**Transparent gear robot on tracks**

**Who and why**
- For children from three years who like to see how things work. Our shops lack a see-through robot that drives, plays and shoots.
- We sell it under our own brand, and a contract maker builds it: 100,000 a year.

**What it does**
- Looks like a robot on tracks. Drives itself over hard indoor floors at 0.12 to 0.25 m/s.
- Turns away from whatever it bumps into, without help.
- Coloured gears turn in plain sight in head, chest and tracks. A jammed gear must not stop the toy from driving.
- Plays tunes and flashes lamps.
- Two arms each shoot one suction dart. The child aims them by hand from level to 45° up, and they stay put during loading and firing.

**Size and mass**
- At most 220 mm high, 150 mm wide and 190 mm deep, with darts loaded and arms at any angle.
- At most 500 g with cells.

**Power**
- 4.5 V from AA cells, each up to 14.5 mm across and 50.5 mm long.
- Four hours of play on one set.

**Safety and abuse**
- EN 71-1 and EN 62115.
- Dart energy at most 0.08 J; dart at least 60 mm long; the launcher must not shoot pencils.
- Cells reachable only with a tool, and no loose screw when the compartment is open.
- Survives a child leaning on the head with 50 N, and 30 N sideways on the tip of anything that sticks out of the head.
- Blocked wheels must not overheat the toy.

**Maker**
- A toy moulding factory. Its tools take two side slides at most.
- Assembly is by hand, with hand tools and small bench presses.

# The design

**What the brief fixes**

Three AA cells give the 4.5 V. Four hours on cells of about 2 Ah allow an average of 0.5 A for driving, sound and lamps. At an estimated 415 g the toy weighs 4.1 N, so tyre grip is scarce and every driving force is below 2 N. The hardest loads come from the child: 50 N down on the head and 30 N on a tip.

**How it leaves a wall**

| Question | Chosen | Rejected |
|---|---|---|
| Driving and turning away | One motor and a two-wheel turret that swivels when blocked; the tracks are rigid shells | Two driven tracks: a second motor at about 0.2 A lifts the peak draw from 0.37 to 0.57 A, or 2.3 Ah in four hours. One reversing motor: needs a bump sensor and reversing electronics |
| Moving gears | Take-off from the same motor through a slip clutch | Own motor: the same 0.2 A. Rigid take-off: one jammed gear stops the wheels |
| Holding the arms | Notched ring and springy leaf | Friction joint: 155 mN m at 11 mm radius and friction 0.3 needs a lasting 47 N clamp on plastic, which creeps |

The turret stands under the nose, 50 mm ahead of the column's shaft, and two idlers follow 41.3 mm behind that shaft. An upright shaft on the turret's axis drives a crown gear on the wheel axle. One wheel is fast on the axle and the other runs free. When the wheels are blocked, the pinion carries the turret round and the toy leaves in a new direction.

The toy's weight rubs on the turret's roof and keeps its heading. With about 2.5 N on the nose, a friction of 0.4 and a radius of 7 mm, that is 7 mN m. The driven wheel sits 8.2 mm off centre, so the turret lets go at a pull of 7 / (8.2 + 10/2.4) = 0.57 N. The driven tyre grips about 1.1 N. Rubbing at 15 mm, near the drum's rim, would raise the release to 1.2 N, and the tyre would spin instead.

**Gearing from one motor**

A 130 motor turns 9,400 rpm free on 4.5 V and 7,300 rpm at 0.6 mN m. Stages of 3, 3, 2.4 and 2.4 give 51.8 to the 20 mm wheels: 141 to 181 rpm, or 0.15 to 0.19 m/s.

- **Turret shaft:** the gearing to it is 21.6 and passes about 55%. It gives 0.6 × 21.6 × 0.55 = 7 mN m running and 25 mN m at standstill. Swivelling needs 7 mN m even without the tyre's help.
- **Cross shaft, 43.2 to 1:** it turns the side gears and feeds the column. The motor's fuse holds 0.25 A and driving takes about 0.2 A, so the clutch must slip below (0.25 − 0.2) × 2.1 / 0.6 × 43.2 × 0.55 = 4.2 mN m. Under a 2.5 N spring its eight face dogs would slip at about 15 mN m and the motor would draw 0.38 A, so a long jam could trip the fuse. The spring (0.3 mm wire, 0.114 N/mm) is therefore compressed only 4.4 mm and presses with 0.5 N, and the dogs slip at about 15 × 0.5 / 2.5 = 3 mN m. That asks 3 / (43.2 × 0.55) = 0.13 mN m of a motor that gives 2.1, so the wheels keep turning, at 0.2 + 0.6 × 0.13 / 2.1 = 0.24 A. Whether the dogs still turn all the gears has to be tested.
- **Column:** two steps of 2 to 1 bring chest and eyes to about 50 rpm, slow enough to follow a tooth.

The shafts in gearbox and column are 2 mm steel in moulded holes. Loads there are a few newtons, so rolling bearings are not needed.

**Arms and darts**

The launch spring (0.5 mm wire, 0.23 N/mm) is compressed 20 mm when cocked and 2 mm after the shot: 0.5 × 0.226 × (20² − 2²) = 0.045 J. The muzzle opens only as a cross, 5.8 mm across with arms 1.9 mm wide, which the dart's fins pass. A pencil stops there. A pin of up to 2.7 mm enters, but runs on through the slider's 3 mm bore and cannot cock it.

The shoulder clicks every 15°. I estimate that it holds 240 mN m, against 155 for loading and 140 for the fire button. Track and head stop the arm at −5° and 53°.

**A child's weight**

The head stands on rails beside the neck: 50 N on two rails 29 mm long and 1.6 mm thick is 0.5 MPa. About 60% of the lean goes to the idlers, 16 N each with the toy's own weight. They overhang their lugs by 12 mm, so the axle sees 16 × 12 / 2.65 = 72 MPa at 3 mm diameter. At 2 mm it would be 244 MPa, too near the yield of soft steel. A lean to one side can put 32 N on one idler, or 145 MPa at 3 mm.

An ear's wing carries 30 N about 33 mm beyond its disc. On a section of 23 by 3.7 mm that is 19 MPa, about half of what ABS bears.

**Pieces, materials and tools**

At 100,000 a year nearly everything is injection moulded.

| Pieces | Material | Process and what it asks |
|---|---|---|
| Hull, hatch, floor, door, tracks, turret, arms, muzzles, column, ears, gearbox | ABS | Moulded; walls mostly 1.5 mm. The hull needs a slide on each side |
| Torso, head, apron, track covers | Clear ABS | Moulded, all but the apron in polished steel; gates at edges and seams. The head front needs one slide |
| Side and display gears, crest | ABS | Moulded in colour |
| Reduction and column gears, clutch, collars, sliders, catches, shoulder rings, leaf | Acetal | Moulded; gates off running faces |
| Wheels, idlers, dart shafts | PP | Moulded |
| Tyres, dart cups | TPE | Tyres stretched over a bead; cups moulded over a barbed shaft |
| Shafts, pins | Steel C10C | Wire, knurled where hubs are pressed on; the pins have heads |
| Contacts | Steel DC01, nickel-plated | Stamped; tags bent over |
| Springs | Spring steel | Coiled |
| Sound board | FR4 | Etched and soldered |

Many windows and notches where mould halves shut on each other lean 3°. That lets the floor's loops and axle stirrups come off without slides.

Bought in are the motor, a 28 mm speaker, a slide switch, four LEDs, cells, tapping screws, and the door's captive M2.5 screw with its nut.

**Leads and protection**

Plus runs through the slide switch and a 0.5 A resettable fuse. The motor has its own fuse, which trips by 0.5 A; a stall draws 0.6 A. Six plugs meet at the board under a hatch in the rear slope. Leads to chest and head are clipped behind the column, and none enters the turret or the arms. Only the two track-lamp plugs can be swapped, which does no harm.

**Building and opening it**

1. Press gears on shafts; close the turret round its axle; load and close the gearbox.
2. Stake the door nut into the floor. Fit contacts, switch, speaker and idlers, then gearbox and hull.
3. Screw on the tracks. Press on the side drivers with the shaft's far end backed up. Add side gears and covers.
4. Stand the closed column in the deck, plug in the board and screw on the hatch.
5. Close the torso round column and arms, fit the apron, and close the head round the ears.
6. Fit cells, door and darts.

The owner opens only the battery door. Repairs start from the screws at the back of head and torso, in the hatch, in the track covers or under the turret. The floor comes off only after the tracks, and these only after the side drivers are pulled off the cross shaft. The apron is glued on in front of the torso, so the torso's front shell stays in place.

**Check against the brief**

| Target | Verdict |
|---|---|
| 220 × 150 × 190 mm | Met: 200 × 133 × 166, darts loaded, at any arm angle |
| 500 g | 415 g estimated; to be weighed |
| 0.12 to 0.25 m/s | 0.15 to 0.19 worked out; to be tested as the cells run down |
| Turns away | Release at 0.57 N; to be tested |
| Visible gears, drives on in a jam | Gears in head, chest and tracks; a jam draws 0.24 A, worked out, and the motor's fuse holds 0.25 A; turning of all gears, clutch slip and fuse to be tested |
| Tunes and lamps | Met: speaker and four LEDs |
| Arms level to 45° | Range met: −5° to 53°. With clicks at 3°, 18°, 33° and 48° the arms don't hold at level itself; the square under each shoulder ring must be turned by 3°, for clicks at 0° and 45° |
| Arms stay put | 240 against 155 mN m, estimated; to be tested |
| 4.5 V from AA cells | Met: three in series; a pitch of 15 mm and 54.3 mm between contacts take cells of 14.5 × 50.5 mm, with 3.8 mm left for the spring |
| Four hours | 0.37 A × 4 h = 1.5 Ah; to be tested |
| Dart at most 0.08 J, at least 60 mm | Met: 0.045 J, or 0.048 J if let go from the slider's rear stop, 0.8 mm further back; 77 mm |
| No pencils | Met |
| Cells behind a tool, no loose screw | Met: captive screw |
| 50 N and 30 N | Rails, axle and wing worked out; whole toy to be tested |
| Blocked wheels | Fuse below stall current; heating to be tested |
| EN 71-1, EN 62115 | To be tested |
| Two slides at most | Met |
| Hand assembly | Met: screws, presses, solder, glue and hot punches |

Trade-offs that I accept:

- Deep carpet, or a slope of about 5°, turns the toy as a wall does, and nothing brings the turret back to straight ahead.
- The turret clears the ground by only 1.35 mm, so the edge of a rug acts as a wall.

Open points:

- The fire button should be pinched against the barrel. Pressed from above alone, it tips the toy on to a track. A child will press it so: the tracks need skids close to the floor at the front.
- Loaded dart cups stand up to 35 mm ahead of the tracks and touch a wall first. Whether they stick must be tried. If they do, the toy can't turn away, and a bumper must reach past them; the 190 mm leave 24 mm for it.

- The 0.5 N clutch spring leaves only 0.01 A below what the motor's fuse holds. Its release waits for a trial in which it turns all the gears, and for a long jam in which the toy drives on.

design.py (build123d, millimetres) builds the pieces and their assembly, and ends with product, the parts list, where each made piece names the folder of its shop programs. Its other words: bodies: what moves as one, the first standing still; joins: how the copies of a body hold; joints: a tree, each at 0 in the pose drawn; after: joints that move first; holds_by: the pair that keeps a setting, or hand, or load; flexible: thin and springy; stops: copies that meet at the end of a range; couples: gears, screws, belts and cables; followers: pushed along until they touch; rolls: how it runs on the floor; springs: their two ends; cables: drawn only; order: each copy with the way it comes from, and how far; show: about six seconds of the product at work; comes_out: pulls right out; along: threaded on before the wire is fixed; pushed: stays until it is moved on; bends: pressed aside as the other moves; yearly: how many are made in a year; spec: the ratings, loads, sizes and flows of such a product; drives: what moves each axis; tools: tool points with their payload. Part 1 of 4:

FILE: design.py
"""Bump-and-go gear robot: clear head and torso, dummy tracks, two dart launchers. It faces -y; its left is +x."""

import functools
import math

from build123d import *


# Mouldings
WALL, CLEAR_WALL, RIB = 1.5, 1.6, 1.3
DRAFT, RIB_DRAFT, SHELL_DRAFT = 1, 0.6, 1.5
SHUT_OFF = 3  # the lean of notches and windows, where the mould's halves shut on each other
FILLET, RIB_FILLET = 0.8, 0.4  # inside corners between walls, and at the roots of ribs
GATE_ROOM, GATE_ROOM_W = 0.5, 4  # the room that a neighbour leaves for the vestige of a gate
SEAM_LIP = 1.4
SCREW, PILOT, PASS, HEAD_ROOM, BOSS, TOWER = 2.3, 1.9, 2.6, 5, 4.6, 7.6  # tapping screws and their bosses
SHAFT, PRESS_BORE, RUN_BORE, HUB = 2, 1.98, 2.15, 5  # knurled steel shafts
DOWEL, DOWEL_HOLE, DOWEL_L = 2, 2.1, 2.5  # moulded pins that line up the halves of a split bearing

# Tracks and hull; circles are (y, z, radius)
BASE_Z, DECK_Z, NOSE_Y, TAIL_Y = 14, 64, -73.5, 46
HULL_X, TRACK_X, WEB_X = 30, 58, 47
ROLLS = [(-67, 28, 14), (26, 34, 20), (6, 52, 16), (-20, 48, 20)]
SLATS, SLAT_H, SLAT_GAP, BAND = 36, 1.1, 2.4, 2.3
HULL_SIDE = [(NOSE_Y + 4.8, 0, 5), (TAIL_Y - 4.8, 0, 5), (TAIL_Y - 5.4, 36, 5), (12, DECK_Z - 10, 10), (-22.3, DECK_Z - 10, 10), (NOSE_Y + 5.4, 33.6, 5)]
CHEEK_X, CHEEK_LEAN = 28, 0.65
GRILLE_BARS, GRILLE_PITCH, GRILLE_TOP = 13, 3.2, 31
BUMPER = [(26.5, BASE_Z), (26.5, 17.5), (24, 19.6), (14.2, 19.6), (12.5, 18), (7, 18), (5.1, 19.4)]
BROW = [(-8.5, 33.5), (8.5, 33.5), (14, 39), (-14, 39)]
SHIELD = [(2.2, -69.4), (3.8, -68.1), (8.7, -68.1), (17.5, -58.6), (17.5, -57)]
WING_RELIEF = [(4.6, -64.8), (9.6, -65.4), (14.6, -58.8), (8.8, -58.8), (7.4, -60.8), (4.8, -62.6)]
SHIELD_BARS, SHIELD_BAR_X, SHIELD_BAR_Y, SHIELD_BAR_PITCH = 4, 2.8, -59, 1.7
RIVET_AT, RIVET_D, EDGE_BEAD_X, EDGE_BEAD_Y = (19, -65.5), 5.4, 25.7, (-70, -28)
APRON_X, APRON_SIDE, APRON_PEG = 19, [(-56, 44), (-30.5, 58), (-31.1, 68), (-40, 67.5), (-51, 62)], (15, -52)
TRACK_SCREWS, COVER_SCREWS = [(-52, 22.5), (14, 56)], [(-72, 27.5), (35, 32)]
COVER_CHAMFER = 1.3  # on the ends of a cover's towers, where the green gear's teeth pass
GUSSET_ANGLES, GUSSET_R, SPIGOT_H, SPIGOT_T = (0, 140), 7, 2, 1.2
ROAD_WHEELS = [(-72, 27.5, 5.4), (35, 32, 7.6), (-16, 56, 7), (-44, 25, 6), (8, 25, 6), (-57, 24, 4.5), (21, 23, 4.5)]
VENTS, VENT_PITCH, VENT_AT = 5, 5.2, (-13, 28)
HOOD = [(-8, 26), (-6, 41), (-10, 45), (-30, 45), (-38.5, 38.5), (-37, 26)]
STUDS, STUD_PITCH, STUD_AT = 13, 7.5, (-20.5, 17.6)
POD_LED = (28, 41)
HOOK_X, HOOK_Y, HOOK_T, DECK_T = 12.4, (-18, 10), 2.5, 2.4
FLOOR_GATE_X, HATCH_GATE_UP = 8, 17.5  # on the floor's rear edge, and up the rear slope on the hatch's left edge
HATCH_X, HATCH_Y, HATCH_LEDGE, HATCH_FOOT = 19.8, (25.3, 43.7), 1.4, 2.8  # over the board, in the rear slope

# Floor, cells and electrics
FLOOR_TOP = BASE_Z + WALL
FLOOR_SCREWS, TOWER_TOP = [(x, y) for x in (-22.5, 22.5) for y in (-65.5, 35.6)], 24
CELL_D, CELL_L, CELL_PITCH, CELL_Z = 14.3, 50.3, 15, 15.1  # IEC R6 (AA)
BAY_X, BAY_Y, BAY_MID, BAY_RIM, BAY_TOP = 22.4, 28.65, 0.5, 7, 24
PLATE_T, PLATE_BACK, PLATE_HALF, PLATE_LOW, PLATE_LIP = 0.5, 1, 6.1, 10, 0.7  # the lips stand less proud than a cell's pip, so a reversed cell makes no contact
TAG_X, TAG_W, TAG_L, TAG_BEND = 2.8, 3, 2.8, 0.3
CELL_SPRING = dict(wire=0.5, outer=5, active_coils=3, free_length=6.2, fitted_length=4)
DOOR_SCREW_Y, DOOR_TAB_X, DOOR_HOLE, DOOR_PLAY, DOOR_FLANGE_H, DOOR_SWING = 33.6, 14, 2.1, 0.5, 6, 6
DOOR_SCREW, DOOR_SCREW_L, DOOR_SCREW_NECK, DOOR_NECK_L = 2.5, 8, 1.8, 4.6  # captive screw M2.5 after DIN 7964
NUT_FLATS, NUT_H, NUT_Z, NUT_BOSS = 5, 2, 10.5, 8.2  # ISO 4032 M2.5
STAKE_D, STAKE_GAP, STAKE_DEPTH = 7.2, 3, 1.2  # the hot punch that shuts the nut in; its middle blade keeps the screw's way open
LOOP_HALF, LOOP_LOW, LOOP_GAP, LOOP_REACH = 4.7, 3.8, 0.6, 3
IDLER_Y, IDLER_R, IDLER_X, IDLER_AXLE, IDLER_SEAT = 41.3, 8.5, 39, 3, 6
LUG_IN, LUG_MID, LUG_X, LUG_HALF = 18, 22.5, 27, 2.8
SWITCH_AT, SWITCH_L, SWITCH_W, SWITCH_H, SWITCH_TRAVEL = (-22.8, -47.5), 12.7, 6.9, 8, 4
SPEAKER_D, SPEAKER_Y, SPEAKER_RIM = 28, 24, 1.1
BOARD_W, BOARD_L, BOARD_T, BOARD_AT, BOARD_HOLE_D, BOARD_HOLES = 36, 17.5, 1.2, (0, 34.5, 28), 2.7, [(-14.5, 5.2), (14.5, 5.2)]
SOCKETS = {"motor": (-14.5, -4.4), "power": (-8.2, -4.4), "speaker": (-1.35, -4.9), "column": (5.9, -4.9), "left track": (14.8, -5.9), "right track": (14.8, -1.2)}

# Turret, under the nose
TURRET_Y, TURRET_R, TURRET_LOW, TURRET_TOP, TURRET_PLAY, COLLAR_LOW = -50, 16, 2.5, 22.3, 0.5, 6
WHEEL_R, WHEEL_W, WHEEL_X, TYRE_T, AXLE_L, TURRET_SCREW_Y = 10, 4, 8.2, 2, 28.6, 11
TYRE_STRETCH, BEAD = 0.3, 0.4
SADDLE_X, END_FLOAT, CROWN_IN = 10.8, 0.1, 0.05  # the tooth force pushes the axle through its float, so its crown gear is set closer
BLISTER_X, BLISTER_R, BLISTER_T = (-4.7, -1.85), 7.65, 1  # the closed pocket under that gear
THRUST_R = 7  # the weight rubs here with about 7 mN m: three times what swivels the turret on a free run, half of what does when blocked

# Gearbox: 3 x 3 x 2.4 x 2.4 = 51.8 to the wheels, 3 x 3 x 4.8 = 43.2 to the cross shaft
FINE, COARSE, SHIFT, BACKLASH, MESH_IN = 0.5, 0.75, 0.3, 0.06, 0.08  # the shafts stand closer by the play that the tooth force takes up
PINION_T, WHEEL_T, CROWN_T, CLUTCH_T, TAKE_OFF_T, EYE_SPUR_T = 10, 30, 24, 48, 12, 22
PINION_W, GEAR_W, STEP_W, TAKE_OFF_W, CROWN_HUB, BIG_CROWN_HUB = 5, 2.5, 4, 4, 5.7, 9.2
GEAR_STEP = FINE * (PINION_T + WHEEL_T) / 2 - MESH_IN
LAY_AT, CROSS_AT = (TURRET_Y, 35), (0, 46)
TRAIN_ANGLES = 22, 8
MOTOR_X, FIRST_X, SECOND_X, CLUTCH_X = 14, 18.5, 15.3, 12.2
MOTOR_D, MOTOR_FLATS, MOTOR_L = 20.1, 15.1, 25  # size 130
BOX_SIDE = [(*LAY_AT, 10.4), (-56.8, 27.6, 3), (5, 34.6, 10), (*CROSS_AT, 15), (-32, 41, 13)]
BOX_X, LID_X, BOX_LOW = 25, -16, 24.6
BOX_SCREWS, BOX_EAR, BOX_LUGS, BOX_LUG_X, BOX_LUG_Z = [(-16.6, 51.3), (7.3, 31.8)], (-62.8, 31), (-36.2, -8), -21, 31
BOX_DOWELS, BEARING_PAD, FUNNEL_R, FUNNEL_H = [(-62.2, 27), (-21, 58.6)], 2, 2.6, 3.2
GEAR_SHAFT_X, GEAR_SHAFT_L, CROSS_SHAFT_L, TURRET_SHAFT_L, COLUMN_SHAFT_L = LID_X + 1, 41, 110, 19, 133
DOGS, DOG_H, DOG_R, CLUTCH_HUB_X = 8, 0.7, 4.8, 21.1
CLUTCH_SPRING = dict(wire=0.3, outer=4, active_coils=14, free_length=24.6, fitted_length=20.2)  # 0.5 N, so that a jam doesn't trip the motor's fuse
COLLAR_L = 2.6

# Side gears
SIDE_MODULE, SIDE_SMALL_T, SIDE_BIG_T, SIDE_X, SIDE_W, SIDE_POST = 1.5, 10, 16, 51.4, 2.6, 4
POST_FOOT, POST_FOOT_H, SIDE_HUB = 5.8, 0.8, 8.2  # a loose gear runs on its post's foot; its gate lies outside that, on the end of the hub
SIDE_ANGLES = dict(blue=185, purple=207, green=190, yellow=-30)

# Column and display gears
COLUMN_X, COLUMN_FRONT, COLUMN_BACK, COLUMN_LOW, COLUMN_TOP = 8, 15, 8, 62.2, 178
FOOT_X, BRAIN_X, CHIN_X, CHIN_LOW = 11.5, 27.8, 14, 133
CHEST_Z, EYE_Z, EYE_X, DISC_Z, DISC_R = 89.5, 155, 16.5, 179.4, 23
EYE_T, EYE_Y, EYE_FACE_R, EYE_DISC_R, EYE_H = 9, 22, 13.7, 10.4, 5.6
EYE_GATE_R, EYE_GATE_ROOM = 2.5, 6.6  # on the back of an eye disc
CHEST_T, CHEST_MODULE, CHEST_Y, LOBES, LOBE_AT, LOBE_R = 14, 2.4, 19, 5, 15.5, 4
PIN_SEAT_Y, PIN_TIP_Y, SHORT_PIN_Y, PIN_HEAD, PIN_HEAD_H = 26, 4.3, 18.1, 3.6, 0.8
COLUMN_SCREWS = [(-5.9, 71.7), (-8.2, 138.7), (21, 162)]
COLUMN_DOWELS = [(-x, z) for x, z in COLUMN_SCREWS[:2]]
COLUMN_LEDS, LED_Y, LED_D, LEAD_CLIPS = [(-4.6, 162), (4.6, 85)], 10.2, 3, [(-4.6, 144), (-4.6, 80)]

# Torso and head; ovals are (half width, half height, height of the middle, fullness, flare)
TORSO, TORSO_FRONT, TORSO_BACK = (28.5, 29, 93.5, 3.8, 0.15), 31, 25
CHEST_WINDOW, CHEST_FRONT = (16.5, 20.5, 93.5, 4, 0.16), 35
CHEST_BARS, CHEST_BAR_L, CHEST_BAR_W = (115.9, 118.4), 30, 1.4
WAIST_X, WAIST_FRONT, WAIST_BACK = 19.5, 29.5, 17
TIE_FILLET = 0.3  # where a rib runs out on the rounded root of its boss
WAIST_FILLET = 0.6  # inside, clear of the hull's hooks
NECK_X, NECK_FRONT, NECK_BACK, NECK_LIP = 14, 19, 14, 3
SHOULDER_Z, SOCKET_X, SOCKET_R, SOCKET_END = 103.5, 34.6, 13.2, 3
TORSO_SCREWS, TORSO_TOWER = [(x * s, z) for s in (-1, 1) for x, z in ((15.5, 112.5), (16, 74))], 12
HEAD, HEAD_FRONT, HEAD_BACK = (39, 33.5, 159.5, 4.2, 0.02), 38.5, 31
VISOR, VISOR_FRONT = (33, 27.5, 159.5, 4.4, 0.02), 41.5
HEAD_LOW, DOME_R, DOME_TOP, THROAT_X = 124.4, 27, 198, 21
HEAD_SCREWS, HEAD_TOWER = [(x * s, z) for s in (-1, 1) for x, z in ((28.5, 179), (26.6, 135.8))], 18
EAR_X, EAR_R, EAR_KEY, EAR_KEY_L, WING_TIP, WING_T = 40.2, 16.5, 7, 1.8, (32, 37.5, 3), 4.2
EAR_CAP_T, EAR_CAP_SEAT = 3, 2
EAR_TICKS, EAR_RING_R = 6, 4.8
CREST_Z, CREST_Y, CREST_X, CREST_T, CREST_LEAN = 190.9, (-40, -27), (17.3, 19), 3.7, 18
CREST_PEG, PEG_D, PEG_HEAD, PEG_HEAD_H = (9.5, -33), 3, 5.6, 1.4
PLINTH_LOW, PLINTH_BACK = 183, -8

# Arms; f is the distance forward from the shoulder's axis
ARM_X, ARM_DROP, SHOULDER_R, STUB_R, STUB_KEY = 48, 19, 12, 7, 3.5
ELBOW_F, MUZZLE_F, BARREL_R = 19, 66, 18.6
ARM_LOW, ARM_HIGH, CLICK, LEFT_ARM, RIGHT_ARM = -5.2, 53, 15, 18, 3  # degrees above level; the barrel comes to rest on the track and against the head
ARM_SCREW_F, ARM_SCREW_U, ARM_STUDS, BARREL_GROOVE = 54, 11.5, 6, (16.2, 33.6)
# The shoulder's click holds about 240 mN m; the button asks 140 of it, and loading a dart 155.
RING_R, RING_L, RING_FLOOR, RING_HOLLOW, NOTCH, NOTCH_FLANK = 11, 10.6, 3.9, 8, 1.4, 42
LEAF_X, LEAF_T, LEAF_Y, LEAF_NOSE, LEAF_SCREW_Z = 22.8, 1.6, 11.5, 2.4, 6.5
LEAF = [(LEAF_X, 4), (15, 4.3), (3, 10)]  # tapered, so that it strains evenly: 1% at a crest
SEAT_F, CATCH_F, CATCH_T, STROKE, OVERTRAVEL, CATCH_TRAVEL = 13, 28, 4, 18, 0.8, 2.3
STOP_T, CATCH_TOP, CATCH_X, CATCH_WINDOW = 2.1, 9.6, 7.8, 6.3
SLIDER_R, SLIDER_COLLAR_R, SLIDER_L, CATCH_SEAT, BUTTON_TOP = 4, 5.6, 20.5, 12.7, 20
LAUNCH_SPRING = dict(wire=0.5, outer=7.5, active_coils=8, free_length=31.5, fitted_length=11.5)
CATCH_SPRING = dict(wire=0.3, outer=3.6, active_coils=5, free_length=9.5, fitted_length=6.5)
MUZZLE_R, MUZZLE_FACE, MUZZLE_RIBS, GUNS, GUN_AT, GUN_D, GUN_L = 15.9, 63.4, 9, 3, 9.6, 6, 15
DART_TAIL, DART_D, DART_FIN, CUP_F, CUP_R, CUP_L = 36, 5.4, 1.5, 96, 9, 17
GUARD_PLAY, SLIDER_BORE = 0.4, 3  # only the dart's cross passes the muzzle; a pin thin enough for it passes through the slider too
GATE_SINK, GATE_POCKET = 0.7, 2.6  # the pocket in the slider's collar, which keeps the gate's vestige off the guides
TAPER, TAPER_L = 5, 4  # the dart's tail wedges in the slider until the slider's stop jolts it free

X, Y, Z = Vector(1, 0, 0), Vector(0, 1, 0), Vector(0, 0, 1)
CUT, KEEP = Mode.SUBTRACT, Mode.INTERSECT
FAR = 300


def slope(degrees):
    return math.tan(math.radians(degrees))


def polar(radius, degrees, about=(0, 0)):
    return about[0] + radius * math.cos(math.radians(degrees)), about[1] + radius * math.sin(math.radians(degrees))


def bearing(a, b):
    return math.degrees(math.atan2(b[1] - a[1], b[0] - a[0]))


def square(u0, u1, v0, v1):
    (u0, u1), (v0, v1) = sorted((u0, u1)), sorted((v0, v1))
    return [(u0, v0), (u1, v0), (u1, v1), (u0, v1)]


def rounded(u0, u1, v0, v1, radius):
    return [(*corner, radius) for corner in square(u0 + radius, u1 - radius, v0 + radius, v1 - radius)]


def both_sides(half):
    """An outline from its half on +x."""
    return half + [(-x, y) for x, y in half[::-1]]


def hexagon(flats, about=(0, 0)):
    return [polar(flats / math.sqrt(3), 60 * k, about) for k in range(6)]


def block(x0, x1, y0, y1, z0, z1):
    return Solid.make_box(abs(x1 - x0), abs(y1 - y0), abs(z1 - z0), Plane((min(x0, x1), min(y0, y1), min(z0, z1))))


def post(d, root, way, length, draft=0.0):
    """A round boss or core pin, d across at its tip and wider towards its root by the draft."""
    plane = Plane(root, z_dir=way)
    return Solid.make_cone(d / 2 + length * slope(draft), d / 2, length, plane) if draft else Solid.make_cylinder(d / 2, length, plane)


def inset(points, by):
    """An anticlockwise polygon with every side moved inward."""
    out = []
    for a, b, c in zip(points[-1:] + points[:-1], points, points[1:] + points[:1]):
        p, q = (Z.cross(Vector(*v) - Vector(*u)).normalized() for u, v in ((a, b), (b, c)))
        out.append(tuple(Vector(*b) + (p + q) * by / (1 + p.dot(q)))[:2])
    return out


def prism(points, plane, start, end, draft=0.0):
    """A polygon extruded along the plane's normal; by the draft it narrows from start to end."""
    ring = lambda corners, h: Wire.make_polygon([plane.from_local_coords((*p, h)) for p in corners])
    if not draft:
        return Solid.extrude(Face(ring(points, start)), plane.z_dir * (end - start))
    return Solid.make_loft([ring(points, start), ring(inset(points, abs(end - start) * slope(draft)), end)], ruled=True)


def rib(points, plane, tip, root):
    """A rib or a core that has this outline at its tip and thickens towards its root."""
    return prism(points, plane, tip, root, -RIB_DRAFT)


def notch(points, plane, bottom, mouth):
    """A notch or window that has this outline at its bottom and opens towards its mouth."""
    return prism(points, plane, bottom, mouth, -SHUT_OFF)


def turned(profile, origin=(0, 0, 0), way=Z, seam=None):
    """A solid of revolution from points (radius, height); two points give an arc through the first, a lone height a dome."""
    plane = Plane(origin, x_dir=seam, z_dir=way)
    at = lambda p: plane.from_local_coords((p[0], 0, p[1]))
    edges, last = [], profile[0]
    for step in [*profile[1:], profile[0]]:
        if not isinstance(step, tuple):
            edge, last = Edge.make_tangent_arc(at((0, step)), plane.x_dir, at(last)), (0, step)
        elif isinstance(step[0], tuple):
            edge, last = Edge.make_three_point_arc(at(last), at(step[0]), at(step[1])), step[1]
        else:
            edge, last = Edge.make_line(at(last), at(step)), step
        edges.append(edge)
    return Solid.revolve(Face(Wire(edges)), 360, Axis(origin, way))


def belt_ways(circles):
    """The outward direction of each straight run of a belt laid anticlockwise round circles (u, v, radius)."""
    return [bearing(a, b) - math.degrees(math.acos((a[2] - b[2]) / math.dist(a[:2], b[:2]))) for a, b in zip(circles, circles[1:] + circles[:1])]


def belt(circles, plane, height=0.0, grow=0.0):
    ways, edges = belt_ways(circles), []
    at = lambda c, angle: plane.from_local_coords((*polar(c[2] + grow, angle, c), height))
    for k, c in enumerate(circles):
        edges.append(Edge.make_three_point_arc(at(c, ways[k - 1]), at(c, ways[k - 1] + (ways[k] - ways[k - 1]) % 360 / 2), at(c, ways[k])))
        edges.append(Edge.make_line(at(c, ways[k]), at(circles[(k + 1) % len(circles)], ways[k])))
    return Wire(edges)


def pad(circles, plane, start, end, grow=0.0, draft=0.0, edge=0.0):
    """A belt's outline extruded along the plane's normal; by the draft it narrows from start to end, where its edge is rounded."""
    face, way = Face(belt(circles, plane, start, grow)), plane.z_dir * (end - start)
    face = face if face.normal_at().dot(way) > 0 else -face
    solid = Solid.extrude_taper(face, way, draft) if draft else Solid.extrude(face, way)
    return solid.fillet(edge, solid.faces().sort_by(Axis((0, 0, 0), way))[-1].edges()) if edge else solid


def oval(outline, y, less=0.0):
    """A full oval across Y."""
    a, b, middle, full, flare = outline
    points = []
    for k in range(32):
        c, s = polar(1, k * 360 / 32 - 90)
        reach = (abs(c) ** full + abs(s) ** full) ** (-1 / full)
        points.append(Vector((a - less) * c * reach * (1 + flare * s * reach), y, middle + (b - less) * s * reach))
    return Wire([Edge.make_spline(points, periodic=True, parameters=list(range(33)))])


def cushion(outline, start, end, shoulder, wall=0.0, past=0.0):
    """A body that rises along Y from an oval at start and rounds off by shoulder to a flat at end; with wall, the room inside it, which is rounded at the flat where it runs past the seam."""
    way, depth = math.copysign(1, end - start), abs(end - start) - wall
    heights = [(depth + past) * k / 11 - past for k in range(12)]
    body = Solid.make_loft([oval(outline, start + way * h, wall + h * slope(SHELL_DRAFT) + shoulder * (h / depth) ** 5) for h in heights])
    return body.fillet(FILLET, body.faces().sort_by(Axis((0, 0, 0), Y * way))[-1].edges()) if past else body


def spur(module, teeth, z0, z1, shift=0.0, addendum=1.0, backlash=BACKLASH, blunt=0.0):
    """Involute teeth of 20 degrees round Z, the first on +X; blunt rounds their tips."""
    involute = lambda angle: math.tan(angle) - angle
    pitch, pressure = module * teeth / 2, math.radians(20)
    base, root, tip = pitch * math.cos(pressure), pitch + module * (shift - addendum - 0.25), pitch + module * (shift + addendum)
    thick = module * (math.pi / 2 + 2 * shift * math.tan(pressure)) - backlash
    half = lambda r: math.degrees(thick / 2 / pitch + involute(pressure) - involute(math.acos(min(base / r, 1))))
    low, high = max(base, root), tip - blunt
    middle, edges = low + 0.45 * (high - low), []
    for k in range(teeth):
        at = lambda r, side, k=k: Vector(*polar(r, k * 360 / teeth + side * half(r)), z0)
        for side in (-1, 1):
            edges.append(Edge.make_three_point_arc(at(low, side), at(middle, side), at(high, side)))
            if root < base:
                edges.append(Edge.make_line(at(root, side), at(low, side)))
        edges.append(Edge.make_three_point_arc(at(high, -1), at(tip, 0), at(high, 1)) if blunt else Edge.make_line(at(high, -1), at(high, 1)))
        edges.append(Edge.make_three_point_arc(at(root, 1), Vector(*polar(root, (k + 0.5) * 360 / teeth), z0), at(root, -1, k + 1)))
    return Solid.extrude(Face(Wire(edges)), Z * (z1 - z0))


def face_teeth(count, sections, first=0.5):
    """Radial teeth on a face square to Z, lofted through sections (radius, foot z, foot width, top z, top width)."""
    rings = [Wire.make_polygon([(r, -foot / 2, z0), (r, foot / 2, z0), (r, top / 2, z1), (r, -top / 2, z1)]) for r, z0, foot, z1, top in sections]
    tooth = Solid.make_loft(rings, ruled=True)
    return [tooth.rotate(Axis.Z, (k + first) * 360 / count) for k in range(count)]


def bore(d, z0, z1, lead=0.3, draft=0.0):
    """A hole along Z with a lead-in at each end; by the draft it widens both ways from its middle."""
    r, waist = d / 2 + (z1 - z0) / 2 * slope(draft), [(d / 2, (z0 + z1) / 2)] if draft else []
    return turned([(0, z0), (r + lead, z0), (r, z0 + lead), *waist, (r, z1 - lead), (r + lead, z1), (0, z1)])


def pilot(mouth, way, depth):
    """The cored hole for a tapping screw, with its lead-in."""
    return turned([(0, 0), (SCREW / 2 + 0.1, 0), (PILOT / 2, 0.5), (PILOT / 2 - (depth - 0.5) * slope(RIB_DRAFT), depth), (0, depth)], mouth, way)


def screw_well(seat, way, depth, through=WALL + 3):
    """The room for a screw's head and the driver, from its seat outward along way, and the hole under it."""
    return turned([(0, -through), (PASS / 2, -through), (PASS / 2, 0), (HEAD_ROOM / 2, 0), (HEAD_ROOM / 2 + depth * slope(RIB_DRAFT), depth), (0, depth)], seat, way)


def dowel(root, way):
    r = DOWEL / 2
    return turned([(0, 0), (r, 0), (r, DOWEL_L - 0.4), (r - 0.4, DOWEL_L), (0, DOWEL_L)], root, way)


def dowel_hole(mouth, way, depth):
    r = DOWEL_HOLE / 2
    return turned([(0, 0), (r + 0.3, 0), (r, 0.3), (r, depth), (0, depth)], mouth, way)


def mesh_angle(driver, angle, teeth, follower, follower_teeth):
    """How the follower must be turned for its teeth to lie in the gaps of the driver's."""
    line = bearing(driver, follower)
    return line + 180 + ((line - angle) * teeth / 360 + 0.5) * 360 / follower_teeth


def meeting(a, reach_a, b, reach_b):
    """The lower of the two points at these distances from a and b."""
    span = math.dist(a, b)
    return polar(reach_a, bearing(a, b) - math.degrees(math.acos((reach_a**2 + span**2 - reach_b**2) / (2 * reach_a * span))), a)


# Places worked out from the sizes above, as (y, z)
FIRST_AT = polar(GEAR_STEP, TRAIN_ANGLES[0], LAY_AT)
MOTOR_AT = polar(GEAR_STEP, TRAIN_ANGLES[1], FIRST_AT)
SECOND_AT = polar(GEAR_STEP, TRAIN_ANGLES[1], MOTOR_AT)
THIRD_AT = meeting(SECOND_AT, GEAR_STEP, CROSS_AT, FINE * (PINION_T + CLUTCH_T) / 2 - MESH_IN)
GEAR_AXES = [LAY_AT, FIRST_AT, SECOND_AT, THIRD_AT]
SIDE_STEP = SIDE_MODULE * (SIDE_SMALL_T + SIDE_BIG_T) / 2
SIDE_AT = {colour: polar(SIDE_STEP, SIDE_ANGLES[colour], CROSS_AT) for colour in ("blue", "yellow")}
SIDE_AT["purple"] = polar(SIDE_MODULE * SIDE_BIG_T, SIDE_ANGLES["purple"], SIDE_AT["blue"])
SIDE_AT["green"] = polar(SIDE_STEP, SIDE_ANGLES["green"], SIDE_AT["purple"])
GLACIS_WAY = belt_ways(HULL_SIDE)[4]
GLACIS_FOOT = polar(HULL_SIDE[5][2], GLACIS_WAY, HULL_SIDE[5])
STERN_WAY = belt_ways(HULL_SIDE)[2]
STERN_FOOT = polar(HULL_SIDE[2][2], STERN_WAY, HULL_SIDE[2])
PLATE_Y = BAY_Y - PLATE_BACK - PLATE_T
TAIL_R = DART_D / 2 - TAPER_L * slope(TAPER)
STOP_F = CATCH_F + STROKE
DOOR_X, DOOR_FRONT = BAY_X + WALL + DOOR_PLAY + RIB, BAY_MID - BAY_Y - WALL
GUARD_Z = STOP_F + SLIDER_L + 0.2 - MUZZLE_FACE
IDLER_SLOT, IDLER_BORE = IDLER_AXLE / 2 + 0.1, IDLER_AXLE - SHAFT + PRESS_BORE
NECK_TOP = HEAD_LOW + CLEAR_WALL + NECK_LIP


def glacis(y):
    """The height of the hull's front slope."""
    return GLACIS_FOOT[1] + (y - GLACIS_FOOT[0]) * slope(GLACIS_WAY - 90)


# ---------------------------------------------------------------- hull, tracks and floor

def between_cheeks(low_x, lean):
    return prism([(-low_x, BASE_Z - 1), (low_x, BASE_Z - 1), (low_x + 60 * slope(lean), BASE_Z + 59), (-low_x - 60 * slope(lean), BASE_Z + 59)], Plane.XZ, -FAR, FAR)


def hull_room(wall):
    return pad(HULL_SIDE, Plane.YZ, -HULL_X, HULL_X, -wall) & between_cheeks(HULL_X - wall + 0.1, -RIB_DRAFT)


def relief(points, height):
    """An outline raised on the front slope."""
    return Solid.extrude(Face(Wire.make_polygon([(x, y, glacis(y) - 0.3) for x, y in points])), Z * (height + 0.3))


def bolt_head(x, y):
    """A dummy hexagon head on the front slope."""
    lean = math.cos(math.radians(GLACIS_WAY - 90))
    ring = lambda flats, lift: Wire.make_polygon([(x + u, y + v * lean, glacis(y + v * lean) + lift) for u, v in hexagon(flats)])
    return Solid.make_loft([ring(RIVET_D, -0.3), ring(RIVET_D - 0.4, 1), ring(RIVET_D - 2.6, 1.8)], ruled=True)


def gusset(at, angle, s):
    """A web through a track's boss, from the cheek to just short of the track's socket."""
    plane = Plane((0, *at), x_dir=(0, *polar(1, angle)), z_dir=X * s)
    ring = lambda reach, half, x: Wire.make_polygon([plane.from_local_coords((*p, x)) for p in square(-reach, reach, -half, half)])
    return Solid.make_loft([ring(GUSSET_R, 0.7, HULL_X - 0.5), ring(BOSS / 2 - 0.3, 0.55, WEB_X - WALL - 2.3)], ruled=True)


def spigot(s):
    """The lip on a cheek that enters the track's rim and takes the knocks off its screws."""
    lip = pad(ROLLS, Plane.YZ, s * HULL_X, s * (HULL_X + SPIGOT_H), -BAND - 0.15, DRAFT, 0.4)
    return lip - pad(ROLLS, Plane.YZ, s * (HULL_X + SPIGOT_H), s * HULL_X, -BAND - 0.15 - SPIGOT_T, DRAFT)


def hook_windows():
    """The room under each hook's lip, which follows the torso's floor, and the window in the deck that moulds it."""
    (front, back), lip = HOOK_Y, DECK_Z + CLEAR_WALL + 0.1
    under = prism([(front - 1, DECK_Z - 4), (back + 1, DECK_Z - 4), *[(y, lip + abs(y) * slope(DRAFT)) for y in (back + 1, 0, front - 1)]], Plane.YZ, -HULL_X, HULL_X)
    return [rib(square(s * (HOOK_X + HOOK_T), s * (HOOK_X + 2 * HOOK_T + 0.2), front - 0.2, back + 0.2), Plane.XY, lip + 1, DECK_Z - 3.5) & under for s in (-1, 1)]


def under_stern(depth=0.0):
    """All that lies deeper than this under the hull's rear slope."""
    return prism(square(-60, 60, -60, 60), Plane((0, *STERN_FOOT), x_dir=X, z_dir=(0, *polar(1, STERN_WAY))), -depth, -50)


def hatch_plan(half, less=0.0):
    return rib(square(less - half, half - less, HATCH_Y[0] + less, HATCH_Y[1] - less), Plane.XY, 35, 60)


def hatch_gate():
    """Where the hatch is gated, on the lower edge of its side, as (y, z)."""
    return polar(-WALL, STERN_WAY, polar(HATCH_GATE_UP, STERN_WAY + 90, STERN_FOOT))


def hatch_opening():
    """The seat, with a nick beside the hatch's gate, and the way through it."""
    y = hatch_gate()[0] + 0.3
    seat = hatch_plan(HATCH_X) + rib(square(0, HATCH_X + GATE_ROOM, y - GATE_ROOM_W / 2, y + GATE_ROOM_W / 2), Plane.XY, 35, 60)
    return [seat - under_stern(WALL + 0.1), hatch_plan(HATCH_X - HATCH_LEDGE) - under_stern(WALL + RIB + 0.5)]


def floor_gate_room():
    """A shallow recess inside the hull's rear wall."""
    return rib(square(FLOOR_GATE_X - GATE_ROOM_W / 2, FLOOR_GATE_X + GATE_ROOM_W / 2, TAIL_Y - 2 * WALL, TAIL_Y - WALL - 0.1 + GATE_ROOM), Plane.XY, FLOOR_TOP + 1, BASE_Z)


def hatch_screws():
    return [(x, BOARD_AT[1] + y, BOARD_AT[2] + BOARD_T + HATCH_FOOT + WALL) for x, y in BOARD_HOLES]


def hatch_wells():
    return [post(HEAD_ROOM, (x, y, z + 16), -Z, 16, 0.8) + post(PASS, (x, y, z), -Z, HATCH_FOOT + WALL, DRAFT) for x, y, z in hatch_screws()]


def hatch_slots():
    return [pad([(x, 29, 1.1), (x, 38, 1.1)], Plane.XY, 56, 40, draft=DRAFT) for x in range(-8, 9, 4)]


@functools.cache
def make_hatch():
    """Flush in the rear slope, with the sound slots; its two towers clamp the board on the floor's bosses."""
    with BuildPart() as hatch:
        add((hatch_plan(HATCH_X, 0.2) & under_stern()) - under_stern(WALL))
        for x, y, seat in hatch_screws():
            add([post(TOWER - 0.6, (x, y, 50), -Z, 50 - seat + WALL, RIB_DRAFT) & under_stern(WALL / 2), post(HEAD_ROOM, (x, y, seat - WALL), -Z, HATCH_FOOT, DRAFT)])
        add(hatch_wells() + hatch_slots(), mode=CUT)
    return hatch.part


def cheek_holes(s):
    return [pad([(0, 0, 1.7), (*CROSS_AT, 1.7)], Plane.YZ, s * 26, s * 33), post(7, (s * 26, *POD_LED), X * s, 6)]


@functools.cache
def make_hull():
    cheek = [(y, z - SLAT_H * (z - r == BASE_Z), r - SLAT_H) for y, z, r in ROLLS]
    with BuildPart() as hull:
        add(pad(cheek, Plane.YZ, -HULL_X, HULL_X))
        add(between_cheeks(CHEEK_X, CHEEK_LEAN), mode=CUT)
        add(pad(HULL_SIDE, Plane.YZ, -HULL_X, HULL_X))
        add(block(-FAR, FAR, -FAR, FAR, -FAR, BASE_Z), mode=CUT)
        # brow, bumper, grille, shield, bolt heads, edge beads and the steps under the apron
        add(prism(BROW, Plane.XZ, -NOSE_Y - 3.2, FAR) - pad(HULL_SIDE, Plane.YZ, -HULL_X, HULL_X, -0.5), mode=CUT)
        add(prism(square(-BUMPER[0][0], BUMPER[0][0], NOSE_Y - 1.2, NOSE_Y + 1), Plane.XY, BASE_Z, GRILLE_TOP, DRAFT) & prism(both_sides(BUMPER), Plane.XZ, 0, FAR))
        with GridLocations(GRILLE_PITCH, 0, GRILLE_BARS, 1):
            add(prism(square(-1, 1, NOSE_Y - 0.7, NOSE_Y + 1), Plane.XY, BUMPER[1][1], GRILLE_TOP, DRAFT))
        add(relief(both_sides(SHIELD), 0.8))
        add([relief(square(-SHIELD_BAR_X, SHIELD_BAR_X, y - 0.45, y + 0.45), 1.3) for y in (SHIELD_BAR_Y - k * SHIELD_BAR_PITCH for k in range(SHIELD_BARS))])
        for s in (-1, 1):
            add([relief([(s * x, y) for x, y in WING_RELIEF], 1.4), bolt_head(s * RIVET_AT[0], RIVET_AT[1])])
            add(relief(square(s * EDGE_BEAD_X - 0.45, s * EDGE_BEAD_X + 0.45, *EDGE_BEAD_Y), 0.4))
        add([relief(square(-11.5, 11.5, y, y + 2.4), 1.2) for y in (-51, -46, -41)])
        room = hull_room(WALL)
        add(room.fillet(FILLET, room.edges().filter_by(lambda e: abs(e.center().X) > CHEEK_X - 1 and e.center().Z > BASE_Z)), mode=CUT)
        # inside: bosses for the floor, keepers over the speaker and the gearbox
        inside = [post(BOSS, (x, y, 46), -Z, 46 - TOWER_TOP, RIB_DRAFT) for x, y in FLOOR_SCREWS if y < 0]
        inside += [post(BOSS, (x, y, 52), -Z, 52 - TOWER_TOP, RIB_DRAFT) for x, y in FLOOR_SCREWS if y > 0]
        inside.append(rib(square(-0.55, 0.55, SPEAKER_Y - 3, SPEAKER_Y + 0.6), Plane.XY, BAY_TOP + SPEAKER_D + 0.15, DECK_Z))
        for x, y, end in ((20.1, TURRET_Y, BOX_X), (20.1, -7, BOX_X), (-10.6, TURRET_Y, LID_X)):
            inside.append(rib(square(x - 0.6, x + 0.6, y - 3, y + 3), Plane.XY, LAY_AT[1] + 5, DECK_Z) - pad(BOX_SIDE, Plane.YZ, 0, end, 0.1, RIB_DRAFT))
        # a thicker deck round the hooks, ledges under the hatch
        inside += [rib(square(s * (HOOK_X - 0.2), s * HULL_X, HOOK_Y[0] - 6, HOOK_Y[1] + 4), Plane.XY, DECK_Z - DECK_T, DECK_Z) for s in (-1, 1)]
        inside += [rib(square(s * (HATCH_X - HATCH_LEDGE - 0.5), s * (HATCH_X + 2), HATCH_Y[0] - 1.5, TAIL_Y), Plane.XY, 30, DECK_Z) - under_stern(WALL + RIB) for s in (-1, 1)]
        add([piece & hull_room(WALL / 2) for piece in inside])
        add([pilot((x, y, TOWER_TOP), Z, 12.5 if y < 0 else 19) for x, y in FLOOR_SCREWS], mode=CUT)
        # deck: the hole for the column, and two hooks that the torso closes under
        add([block(-FOOT_X - 0.2, FOOT_X + 0.2, -COLUMN_FRONT - 0.2, COLUMN_BACK + 0.2, 60, 70), post(2 * FOOT_X - 0.2, (0, 0, 60), Z, 10), block(-7, 7, 0, 11.8, 60, 70)], mode=CUT)
        for s in (-1, 1):
            add(rib(square(s * (HOOK_X + 0.05), s * (HOOK_X + 2 * HOOK_T - 0.15), *HOOK_Y), Plane.XY, DECK_Z + CLEAR_WALL + HOOK_T + 0.2, DECK_Z - 0.5))
        add(hook_windows(), mode=CUT)
        add([post(3.1, (s * APRON_PEG[0], APRON_PEG[1], 40), Z, 15) for s in (-1, 1)], mode=CUT)
        add([*hatch_opening(), floor_gate_room()], mode=CUT)
        # cheeks: a spigot and gusseted bosses for each track, ways for the cross shaft and the lamp leads
        for s in (-1, 1):
            add([post(BOSS, (s * (HULL_X - 0.5), y, z), X * s, WEB_X - WALL - HULL_X + 0.5, RIB_DRAFT) for y, z in TRACK_SCREWS])
            add([spigot(s), *[gusset(at, angle, s) for at, angle in zip(TRACK_SCREWS, GUSSET_ANGLES)]])
            add([pilot((s * (WEB_X - WALL), y, z), X * -s, WEB_X - WALL - HULL_X) for y, z in TRACK_SCREWS], mode=CUT)
            add(cheek_holes(s), mode=CUT)
    return hull.part


def slat_outline():
    """The track's ribbed outline: flat slats with a V groove between each two."""
    ways, runs = belt_ways(ROLLS), []
    for k, roll in enumerate(ROLLS):
        turn, other = (ways[k] - ways[k - 1]) % 360, ROLLS[(k + 1) % len(ROLLS)]
        runs += [(math.radians(turn) * roll[2], roll, roll, ways[k - 1], turn), (math.sqrt(math.dist(roll[:2], other[:2]) ** 2 - (roll[2] - other[2]) ** 2), roll, other, ways[k], 0)]
    length = sum(run[0] for run in runs)

    def at(s, height):
        s %= length
        for long, a, b, way, turn in runs:
            if s <= long:
                y, z, r = (p + (q - p) * s / long for p, q in zip(a, b))
                return polar(r + height, way + turn * s / long, (y, z))
            s -= long

    pitch = length / SLATS
    return [at(k * pitch + s, h) for k in range(SLATS) for s, h in ((-0.35, -SLAT_H), (0.35, -SLAT_H), (SLAT_GAP / 2, 0.2), (pitch - SLAT_GAP / 2, 0.2))]


def gate_slat():
    """The middle of the slat underneath, where a track and its cover are gated, as (y, z)."""
    outline = slat_outline()
    middles = [((a[0] + b[0]) / 2, (a[1] + b[1]) / 2) for a, b in zip(outline[2::4], outline[3::4])]
    return min(middles, key=lambda at: (round(at[1], 1), abs(at[0] - ROLLS[-1][0])))


@functools.cache
def make_left_track():
    with BuildPart() as track:
        add(prism(slat_outline(), Plane.YZ, HULL_X, TRACK_X, RIB_DRAFT))
        add([pad(ROLLS, Plane.YZ, HULL_X, WEB_X - WALL, -BAND, RIB_DRAFT, FILLET), pad(ROLLS, Plane.YZ, TRACK_X, WEB_X, -BAND - 0.1, RIB_DRAFT, FILLET)], mode=CUT)
        y, edge = gate_slat()[0], BASE_Z + BAND
        add(prism(square(y - GATE_ROOM_W / 2, y + GATE_ROOM_W / 2, edge - GATE_ROOM, edge + 1), Plane.YZ, TRACK_X, TRACK_X - WALL - GATE_ROOM, DRAFT), mode=CUT)  # under the cover's gate
        # posts for the side gears, bosses for the cover, sockets for the hull's bosses
        add([post(SIDE_POST, (WEB_X, *at), X, TRACK_X - WALL - WEB_X - 0.1, RIB_DRAFT) for at in SIDE_AT.values()])
        add([post(POST_FOOT, (WEB_X, *at), X, POST_FOOT_H) for at in SIDE_AT.values()])
        add([post(1.6, (WEB_X - WALL, *at), X, TRACK_X - WEB_X - WALL, RIB_DRAFT) for at in SIDE_AT.values()], mode=CUT)
        add([post(BOSS, (WEB_X, *at), X, SIDE_X + SIDE_W + 0.2 - WEB_X, RIB_DRAFT) for at in COVER_SCREWS])
        add([pilot((SIDE_X + SIDE_W + 0.2, *at), -X, 7.4) for at in COVER_SCREWS], mode=CUT)
        add([post(BOSS + 2.8, (WEB_X - WALL, *at), -X, 2) for at in [*TRACK_SCREWS, CROSS_AT]])
        add([turned([(0, -3), (PASS / 2, -3), (PASS / 2, 0), (BOSS / 2 + 0.15, 0), (BOSS / 2 + 0.4, 2), (0, 2)], (WEB_X - WALL, *at), -X) for at in TRACK_SCREWS], mode=CUT)
        add(turned([(0, -3), (1.2, -3), (1.2, 0.5), (2.4, 2), (0, 2)], (WEB_X - WALL, *CROSS_AT), -X), mode=CUT)
        add(post(LED_D + 0.1, (WEB_X - 3, *POD_LED), X, 4), mode=CUT)
    return track.part


def make_right_track():
    with BuildPart() as track:
        add(mirror(make_left_track(), Plane.YZ, mode=Mode.PRIVATE))
    return track.part


def cover_wells(s):
    return [screw_well((s * (TRACK_X - 2.2), *at), X * s, 4, 2) for at in COVER_SCREWS]


@functools.cache
def make_left_track_cover():
    inner = TRACK_X - WALL
    with BuildPart() as cover:
        add(pad(ROLLS, Plane.YZ, inner, TRACK_X, -BAND - 0.35))
        with BuildSketch(Plane.YZ.offset(TRACK_X)):  # in relief: vents in a hood, toothed and spoked road wheels, a row of studs
            Polygon(*HOOD, align=None)
            Polygon(*inset(HOOD, 0.9), align=None, mode=CUT)
            with Locations([(VENT_AT[0] - k * VENT_PITCH + 1, VENT_AT[1] + 7) for k in range(VENTS)]):
                SlotOverall(14, 2.2, rotation=75)
            for y, z, r in ROAD_WHEELS:
                with Locations((y, z)):
                    Circle(r - 0.8)
                    with PolarLocations(r - 0.7, 2 * round(r)):
                        Rectangle(1.4, 1.3)
                    Circle(r - 1.9, mode=CUT)
                    if (y, z) not in COVER_SCREWS:
                        Circle(r / 4)
                        with PolarLocations(r / 2 - 0.4, 5, 90):
                            Rectangle(r - 2.2, 0.9)
            with Locations(STUD_AT), GridLocations(STUD_PITCH, 0, STUDS, 1):
                SlotOverall(3, 1.1)
        extrude(amount=0.8)
        r, high = TOWER / 2, inner - SIDE_X - SIDE_W - 0.2
        add([turned([(0, 0), (r, 0), (r, high - COVER_CHAMFER), (r - COVER_CHAMFER, high), (0, high)], (inner, *at), -X) for at in COVER_SCREWS])
        add(cover_wells(1), mode=CUT)
    return cover.part


def make_right_track_cover():
    with BuildPart() as cover:
        add(mirror(make_left_track_cover(), Plane.YZ, mode=Mode.PRIVATE))
    return cover.part


def side_gear(teeth, inner_hub, hub, hole, low, high, draft=RIB_DRAFT):
    with BuildPart() as gear:
        add(spur(SIDE_MODULE, teeth, 0, SIDE_W, addendum=0.85, backlash=0.25))
        add([post(inner_hub, (0, 0, 0), -Z, SIDE_X - low, DRAFT), post(hub, (0, 0, SIDE_W), Z, high - SIDE_X - SIDE_W)])
        add(bore(hole, low - SIDE_X, high - SIDE_X, draft=draft), mode=CUT)
        if teeth == SIDE_BIG_T:
            with PolarLocations(7, 6):
                Cylinder(1.8, 10, mode=CUT)
    return gear.part


def make_big_side_gear():
    return side_gear(SIDE_BIG_T, SIDE_HUB, SIDE_POST + 3.2, SIDE_POST + 0.35, WEB_X + POST_FOOT_H + 0.2, TRACK_X - WALL - 0.2)


def make_small_side_gear():
    return side_gear(SIDE_SMALL_T, SIDE_HUB, SIDE_POST + 3.2, SIDE_POST + 0.35, WEB_X + POST_FOOT_H + 0.2, TRACK_X - WALL - 0.2)


def make_side_driver():
    return side_gear(SIDE_SMALL_T, HUB, HUB, PRESS_BORE, WEB_X + 1.4, CROSS_SHAFT_L / 2, draft=0)


def apron_body(wall):
    """The clear hood under the chest; it is open to the slope and to the waist."""
    side = inset(APRON_SIDE, wall)
    if wall:
        side = [side[0], (side[0][0], 30), (side[2][0] + wall + 1, 30), (side[2][0] + wall + 1, side[2][1]), *side[3:]]
    body = prism(side, Plane.YZ, -APRON_X - 1, APRON_X + 1)
    return body & prism(square(-APRON_X + wall, APRON_X - wall, -80, 0), Plane.XY, 29, 70, RIB_DRAFT)


def under_glacis(lift=0.0):
    return prism([(-90, 0), (0, 0), (0, glacis(0) + lift), (-90, glacis(-90) + lift)], Plane.YZ, -FAR, FAR)


@functools.cache
def make_apron():
    with BuildPart() as apron:
        add(apron_body(0))
        fillet(apron.edges().filter_by(lambda e: e.bounding_box().min.Z > APRON_SIDE[-1][1] - 0.1 and e.center().Y < APRON_SIDE[2][0] - 1), 1.2)
        room = apron_body(WALL)
        add(room.fillet(FILLET, room.edges().filter_by(lambda e: e.center().Z > 35 and e.center().Y < APRON_SIDE[2][0])), mode=CUT)
        add(under_glacis(), mode=CUT)
        for s in (-1, 1):  # pegs into the hull
            add(post(3, (s * APRON_PEG[0], APRON_PEG[1], 62), -Z, 62 - glacis(APRON_PEG[1]) + 2.4, RIB_DRAFT) & apron_body(WALL / 2))
    return apron.part


def bay(wall):
    """The battery bay, widest at its mouth; with wall, its room."""
    outline = square(-BAY_X - WALL + wall, BAY_X + WALL - wall, BAY_MID - BAY_Y - WALL + wall, BAY_MID + BAY_Y + WALL - wall)
    return rib(outline, Plane.XY, BAY_TOP - wall, BASE_Z if wall == 0 else BAY_RIM - 4)


def bay_room():
    room = bay(WALL)
    return room.fillet(FILLET, room.edges().filter_by(lambda e: abs(e.center().X) > BAY_X - 1 and e.center().Z > BAY_RIM))


def loop_body(s, half, low, high):
    """A loop for one of the door's tabs, or the window in it: it hangs on the bay's front wall, and below the rim stands clear of the door."""
    face = lambda z: (DOOR_FRONT - (BAY_TOP - z) * slope(RIB_DRAFT), z)
    back = lambda z: (DOOR_FRONT - LOOP_GAP + (z - LOOP_LOW) * slope(SHUT_OFF), z)
    front = DOOR_FRONT - LOOP_REACH - (low - LOOP_LOW) * slope(SHUT_OFF)
    body = notch(square(s * DOOR_TAB_X - half, s * DOOR_TAB_X + half, front, BAY_MID), Plane.XY, low, high)
    return body - prism([back(0), (FAR, 0), (FAR, BAY_TOP), face(BAY_TOP), face(BAY_RIM), back(BAY_RIM)], Plane.YZ, -FAR, FAR)


def lug_zone(s, inner, outer):
    """A stretch along the idler axle; inner and outer are each a place on the axle and the way that this end leans as it rises."""
    at = lambda x, way, z: (s * (x + way * (z - IDLER_R) * slope(SHUT_OFF)), z)
    return prism([at(*inner, 0), at(*outer, 0), at(*outer, BAY_TOP), at(*inner, BAY_TOP)], Plane.XZ, -FAR, 0)


def floor_windows():
    """Where the mould's upper half reaches down through the floor: over the door's loops and the idler axle's stirrups."""
    loops = [loop_body(s, LOOP_HALF - WALL, LOOP_LOW + WALL, FLOOR_TOP + FILLET) for s in (-1, 1)]
    slot = pad([(IDLER_Y, IDLER_R, IDLER_SLOT), (IDLER_Y, FLOOR_TOP + 1, IDLER_SLOT + 0.1)], Plane.YZ, -HULL_X, HULL_X)
    return loops + [slot & lug_zone(s, (LUG_IN, -1), (LUG_MID, 1)) for s in (-1, 1)]


def nut_pocket():
    """The nut is pressed down this hexagon on to its floor."""
    seat = hexagon(NUT_FLATS - 0.04, (0, DOOR_SCREW_Y))
    return prism(seat, Plane.XY, NUT_Z, NUT_Z + NUT_H) + prism(seat, Plane.XY, NUT_Z + NUT_H, FLOOR_TOP + FILLET, -3)

@functools.cache
def moulded_floor():
    front, back, (sx, sy) = BAY_MID - BAY_Y - WALL - 0.25, BAY_MID + BAY_Y + WALL + 0.25, SWITCH_AT
    with BuildPart() as floor:
        add(pad(rounded(-HULL_X + WALL + 0.15, HULL_X - WALL - 0.15, NOSE_Y + WALL + 0.25, TAIL_Y - WALL - 0.25, 1), Plane.XY, BASE_Z, FLOOR_TOP))
        add(post(2 * (TURRET_R + TURRET_PLAY + 1.4), (0, TURRET_Y, BASE_Z), -Z, BASE_Z - COLLAR_LOW, DRAFT))
        add([bay(0), prism(square(-BAY_X - WALL - 0.25, BAY_X + WALL + 0.25, front, back), Plane.XY, BASE_Z, BAY_RIM, RIB_DRAFT)])
        add(pad([(0, back - WALL, NUT_BOSS / 2), (0, DOOR_SCREW_Y, NUT_BOSS / 2)], Plane.XY, BASE_Z, BAY_RIM, draft=RIB_DRAFT))  # the boss for the door's nut
        plate = floor.faces().filter_by(Plane.XY).filter_by_position(Axis.Z, BASE_Z - 0.1, FLOOR_TOP + 0.1)
        fillet([edge for face in plate for foot in face.inner_wires() for edge in foot.edges()], FILLET)
        add(post(2 * (TURRET_R + TURRET_PLAY), (0, TURRET_Y, COLLAR_LOW), Z, FLOOR_TOP - COLLAR_LOW, RIB_DRAFT), mode=CUT)
        # towers for the hull, bosses for gearbox and board
        add([post(TOWER, (x, y, FLOOR_TOP), Z, TOWER_TOP - FLOOR_TOP, DRAFT) for x, y in FLOOR_SCREWS])
        add([post(BOSS, (BOX_LUG_X, y, low), Z, BOX_LUG_Z - low, RIB_DRAFT) for y, low in zip(BOX_LUGS, (FLOOR_TOP, BAY_TOP))])
        add([post(BOSS, (x, BOARD_AT[1] + y, FLOOR_TOP), Z, BOARD_AT[2] - FLOOR_TOP, RIB_DRAFT) for x, y in BOARD_HOLES])
        add([rib(square(x - 2, x + 2, 25.9, 27.1), Plane.XY, BOARD_AT[2], BAY_TOP) for x in (-12.5, 10.5)])
        add(block(-0.7, 0.7, -26, 4, BAY_TOP, BOX_LOW))
        # cradles for the speaker and the switch
        for s in (-1, 1):
            add(rib(square(s * (SPEAKER_D / 2 - 1.5), s * (SPEAKER_D / 2 + 1.6), SPEAKER_Y - SPEAKER_RIM - 1.4, SPEAKER_Y + 1.4), Plane.XY, BAY_TOP + 16, BAY_TOP))
        add(prism(square(-SPEAKER_D / 2 - 0.1, SPEAKER_D / 2 + 0.1, SPEAKER_Y - SPEAKER_RIM - 0.05, SPEAKER_Y + 0.05), Plane.XY, BAY_TOP, BAY_TOP + 17, -RIB_DRAFT), mode=CUT)
        add(rib(square(sx - SWITCH_W / 2 - 1.4, sx + SWITCH_W / 2 + 1.4, sy - SWITCH_L / 2 - 1.4, sy + SWITCH_L / 2 + 1.4), Plane.XY, FLOOR_TOP + 3, FLOOR_TOP))
        add([block(sx - SWITCH_W / 2 - 0.1, sx + SWITCH_W / 2 + 0.1, sy - SWITCH_L / 2 - 0.1, sy + SWITCH_L / 2 + 0.1, FLOOR_TOP, FLOOR_TOP + 4), block(sx - 2, sx + 2, sy - 4.5, sy + 4.5, BASE_Z, FLOOR_TOP)], mode=CUT)
        # loops for the door's tabs, lugs for the idler axle
        for s in (-1, 1):
            add(loop_body(s, LOOP_HALF, LOOP_LOW, BASE_Z))
            add(rib(square(0, s * LUG_X, IDLER_Y - LUG_HALF, IDLER_Y + LUG_HALF), Plane.XY, IDLER_R - IDLER_SLOT - WALL, BASE_Z) & lug_zone(s, (LUG_IN, -1), (HULL_X, 0)))
            add(pad([(IDLER_Y, 4, IDLER_SLOT + 0.08), (IDLER_Y, IDLER_R, IDLER_SLOT)], Plane.YZ, -HULL_X, HULL_X) & lug_zone(s, (LUG_MID, 1), (HULL_X, 0)), mode=CUT)
        add(floor_windows(), mode=CUT)
        add(bay_room(), mode=CUT)
        # in the bay: ribs between the cells, and seats for the contact plates, whose tags pass through the roof
        roof = BAY_TOP - WALL
        add([rib(square(x - 0.55, x + 0.55, BAY_MID - 20, BAY_MID + 20), Plane.XY, roof - 4.5, roof + 0.5) for x in (-CELL_PITCH / 2, CELL_PITCH / 2)])
        ceiling = floor.faces().filter_by(Plane.XY).filter_by_position(Axis.Z, roof - 0.1, roof + 0.1)[0]
        fillet([edge for root in ceiling.inner_wires() for edge in root.edges()], RIB_FILLET)
        for s in (-1, 1):
            seat = lambda x0, x1, y0, y1: rib(square(s * x0, s * x1, BAY_MID + s * y0, BAY_MID + s * y1), Plane.XY, roof - 8, roof + 0.5)
            add([seat(x - 1, x + 1, BAY_Y - PLATE_BACK + 0.1, BAY_Y + 0.5) for x in (-CELL_PITCH, 0, CELL_PITCH)])
            for x, way in ((CELL_PITCH + PLATE_HALF, 1), (CELL_PITCH - PLATE_HALF, -1), (PLATE_HALF, 1), (-CELL_PITCH - PLATE_HALF, -1)):
                add([seat(x + way * 0.25, x + way * 1.7, PLATE_Y - PLATE_LIP, BAY_Y + 0.5), seat(x - way * 0.7, x + way, PLATE_Y - PLATE_LIP, PLATE_Y - 0.15)])
            for x in (-CELL_PITCH / 2, CELL_PITCH + TAG_X):
                way = lambda reach, z: block(s * (x - TAG_W / 2 - 0.2), s * (x + TAG_W / 2 + 0.2), BAY_MID + s * (PLATE_Y - reach), BAY_MID + s * BAY_Y, z, BAY_TOP + 1)
                add([way(TAG_BEND, roof), way(TAG_L + 0.3, BAY_TOP - PLATE_T)], mode=CUT)
        add([screw_well((x, y, TOWER_TOP - WALL), -Z, TOWER_TOP - BASE_Z) for x, y in FLOOR_SCREWS], mode=CUT)
        add([pilot((BOX_LUG_X, y, BOX_LUG_Z), -Z, deep) for y, deep in zip(BOX_LUGS, (14, 7))], mode=CUT)
        add([pilot((x, BOARD_AT[1] + y, BOARD_AT[2]), -Z, 12) for x, y in BOARD_HOLES], mode=CUT)
        add([nut_pocket(), bore(DOOR_SCREW + 0.3, BAY_RIM, NUT_Z, 0.1).moved(Pos(0, DOOR_SCREW_Y))], mode=CUT)
    return floor.part


def make_floor():
    """The pocket's rim is heat-staked over two corners of the nut, which then takes the push of the screwdriver."""
    level = FLOOR_TOP - STAKE_DEPTH
    beside_screw = lambda s, half, low, high: block(s * STAKE_GAP / 2, s * STAKE_D, DOOR_SCREW_Y - half, DOOR_SCREW_Y + half, low, high)
    with BuildPart() as staked:
        add(moulded_floor())
        for s in (-1, 1):
            add(post(STAKE_D, (0, DOOR_SCREW_Y, level), Z, STAKE_DEPTH + FILLET) & beside_screw(s, NUT_FLATS / 2, level, BAY_TOP), mode=CUT)
            add(nut_pocket() & beside_screw(s, NUT_FLATS, NUT_Z + NUT_H, level))
    return staked.part


def make_battery_door():
    """A tray whose flange runs round the bay's sides, its back and the nut's boss. Its screw is wound once through the narrow hole, and then hangs there by its neck."""
    back, bulge = BAY_MID + BAY_Y + WALL + DOOR_PLAY + RIB, NUT_BOSS / 2 + 0.25 + RIB
    plan = lambda less, front: [rounded(less - DOOR_X, DOOR_X - less, front, back - less, 1.8 - less), [(0, back - 6, bulge - less), (0, DOOR_SCREW_Y, bulge - less)]]
    with BuildPart() as door:
        add([pad(outline, Plane.XY, 0, DOOR_FLANGE_H, draft=RIB_DRAFT) for outline in plan(0, DOOR_FRONT)])
        add([pad(outline, Plane.XY, DOOR_FLANGE_H, 0, 0.06, RIB_DRAFT, RIB_FILLET) for outline in plan(RIB, DOOR_FRONT - 2)], mode=CUT)
        add(prism([(DOOR_FRONT - 1, 0), (DOOR_FRONT + WALL, 0), (DOOR_FRONT + WALL + 1, DOOR_FLANGE_H), (DOOR_FRONT - 1, DOOR_FLANGE_H)], Plane.YZ, -FAR, FAR), mode=CUT)
        add([pad(outline, Plane.XY, 0, -WALL) for outline in plan(0, DOOR_FRONT)])
        with BuildSketch(Plane.XY.offset(-WALL)):  # tabs
            with Locations([(s * DOOR_TAB_X, DOOR_FRONT - 0.6) for s in (-1, 1)]):
                RectangleRounded(5.8, 4.4, 1)
        extrude(amount=WALL)
        add(post(DOOR_HOLE, (0, DOOR_SCREW_Y, 0), -Z, WALL), mode=CUT)
        with Locations([(0, BAY_MID + y, 0) for y in (-15, 15)]):  # ribs that hold the cells up
            Box(2 * BAY_X - 2, RIB, CELL_Z - CELL_D / 2 - BAY_RIM - 0.15, align=(Align.CENTER, Align.CENTER, Align.MIN))
    return door.part
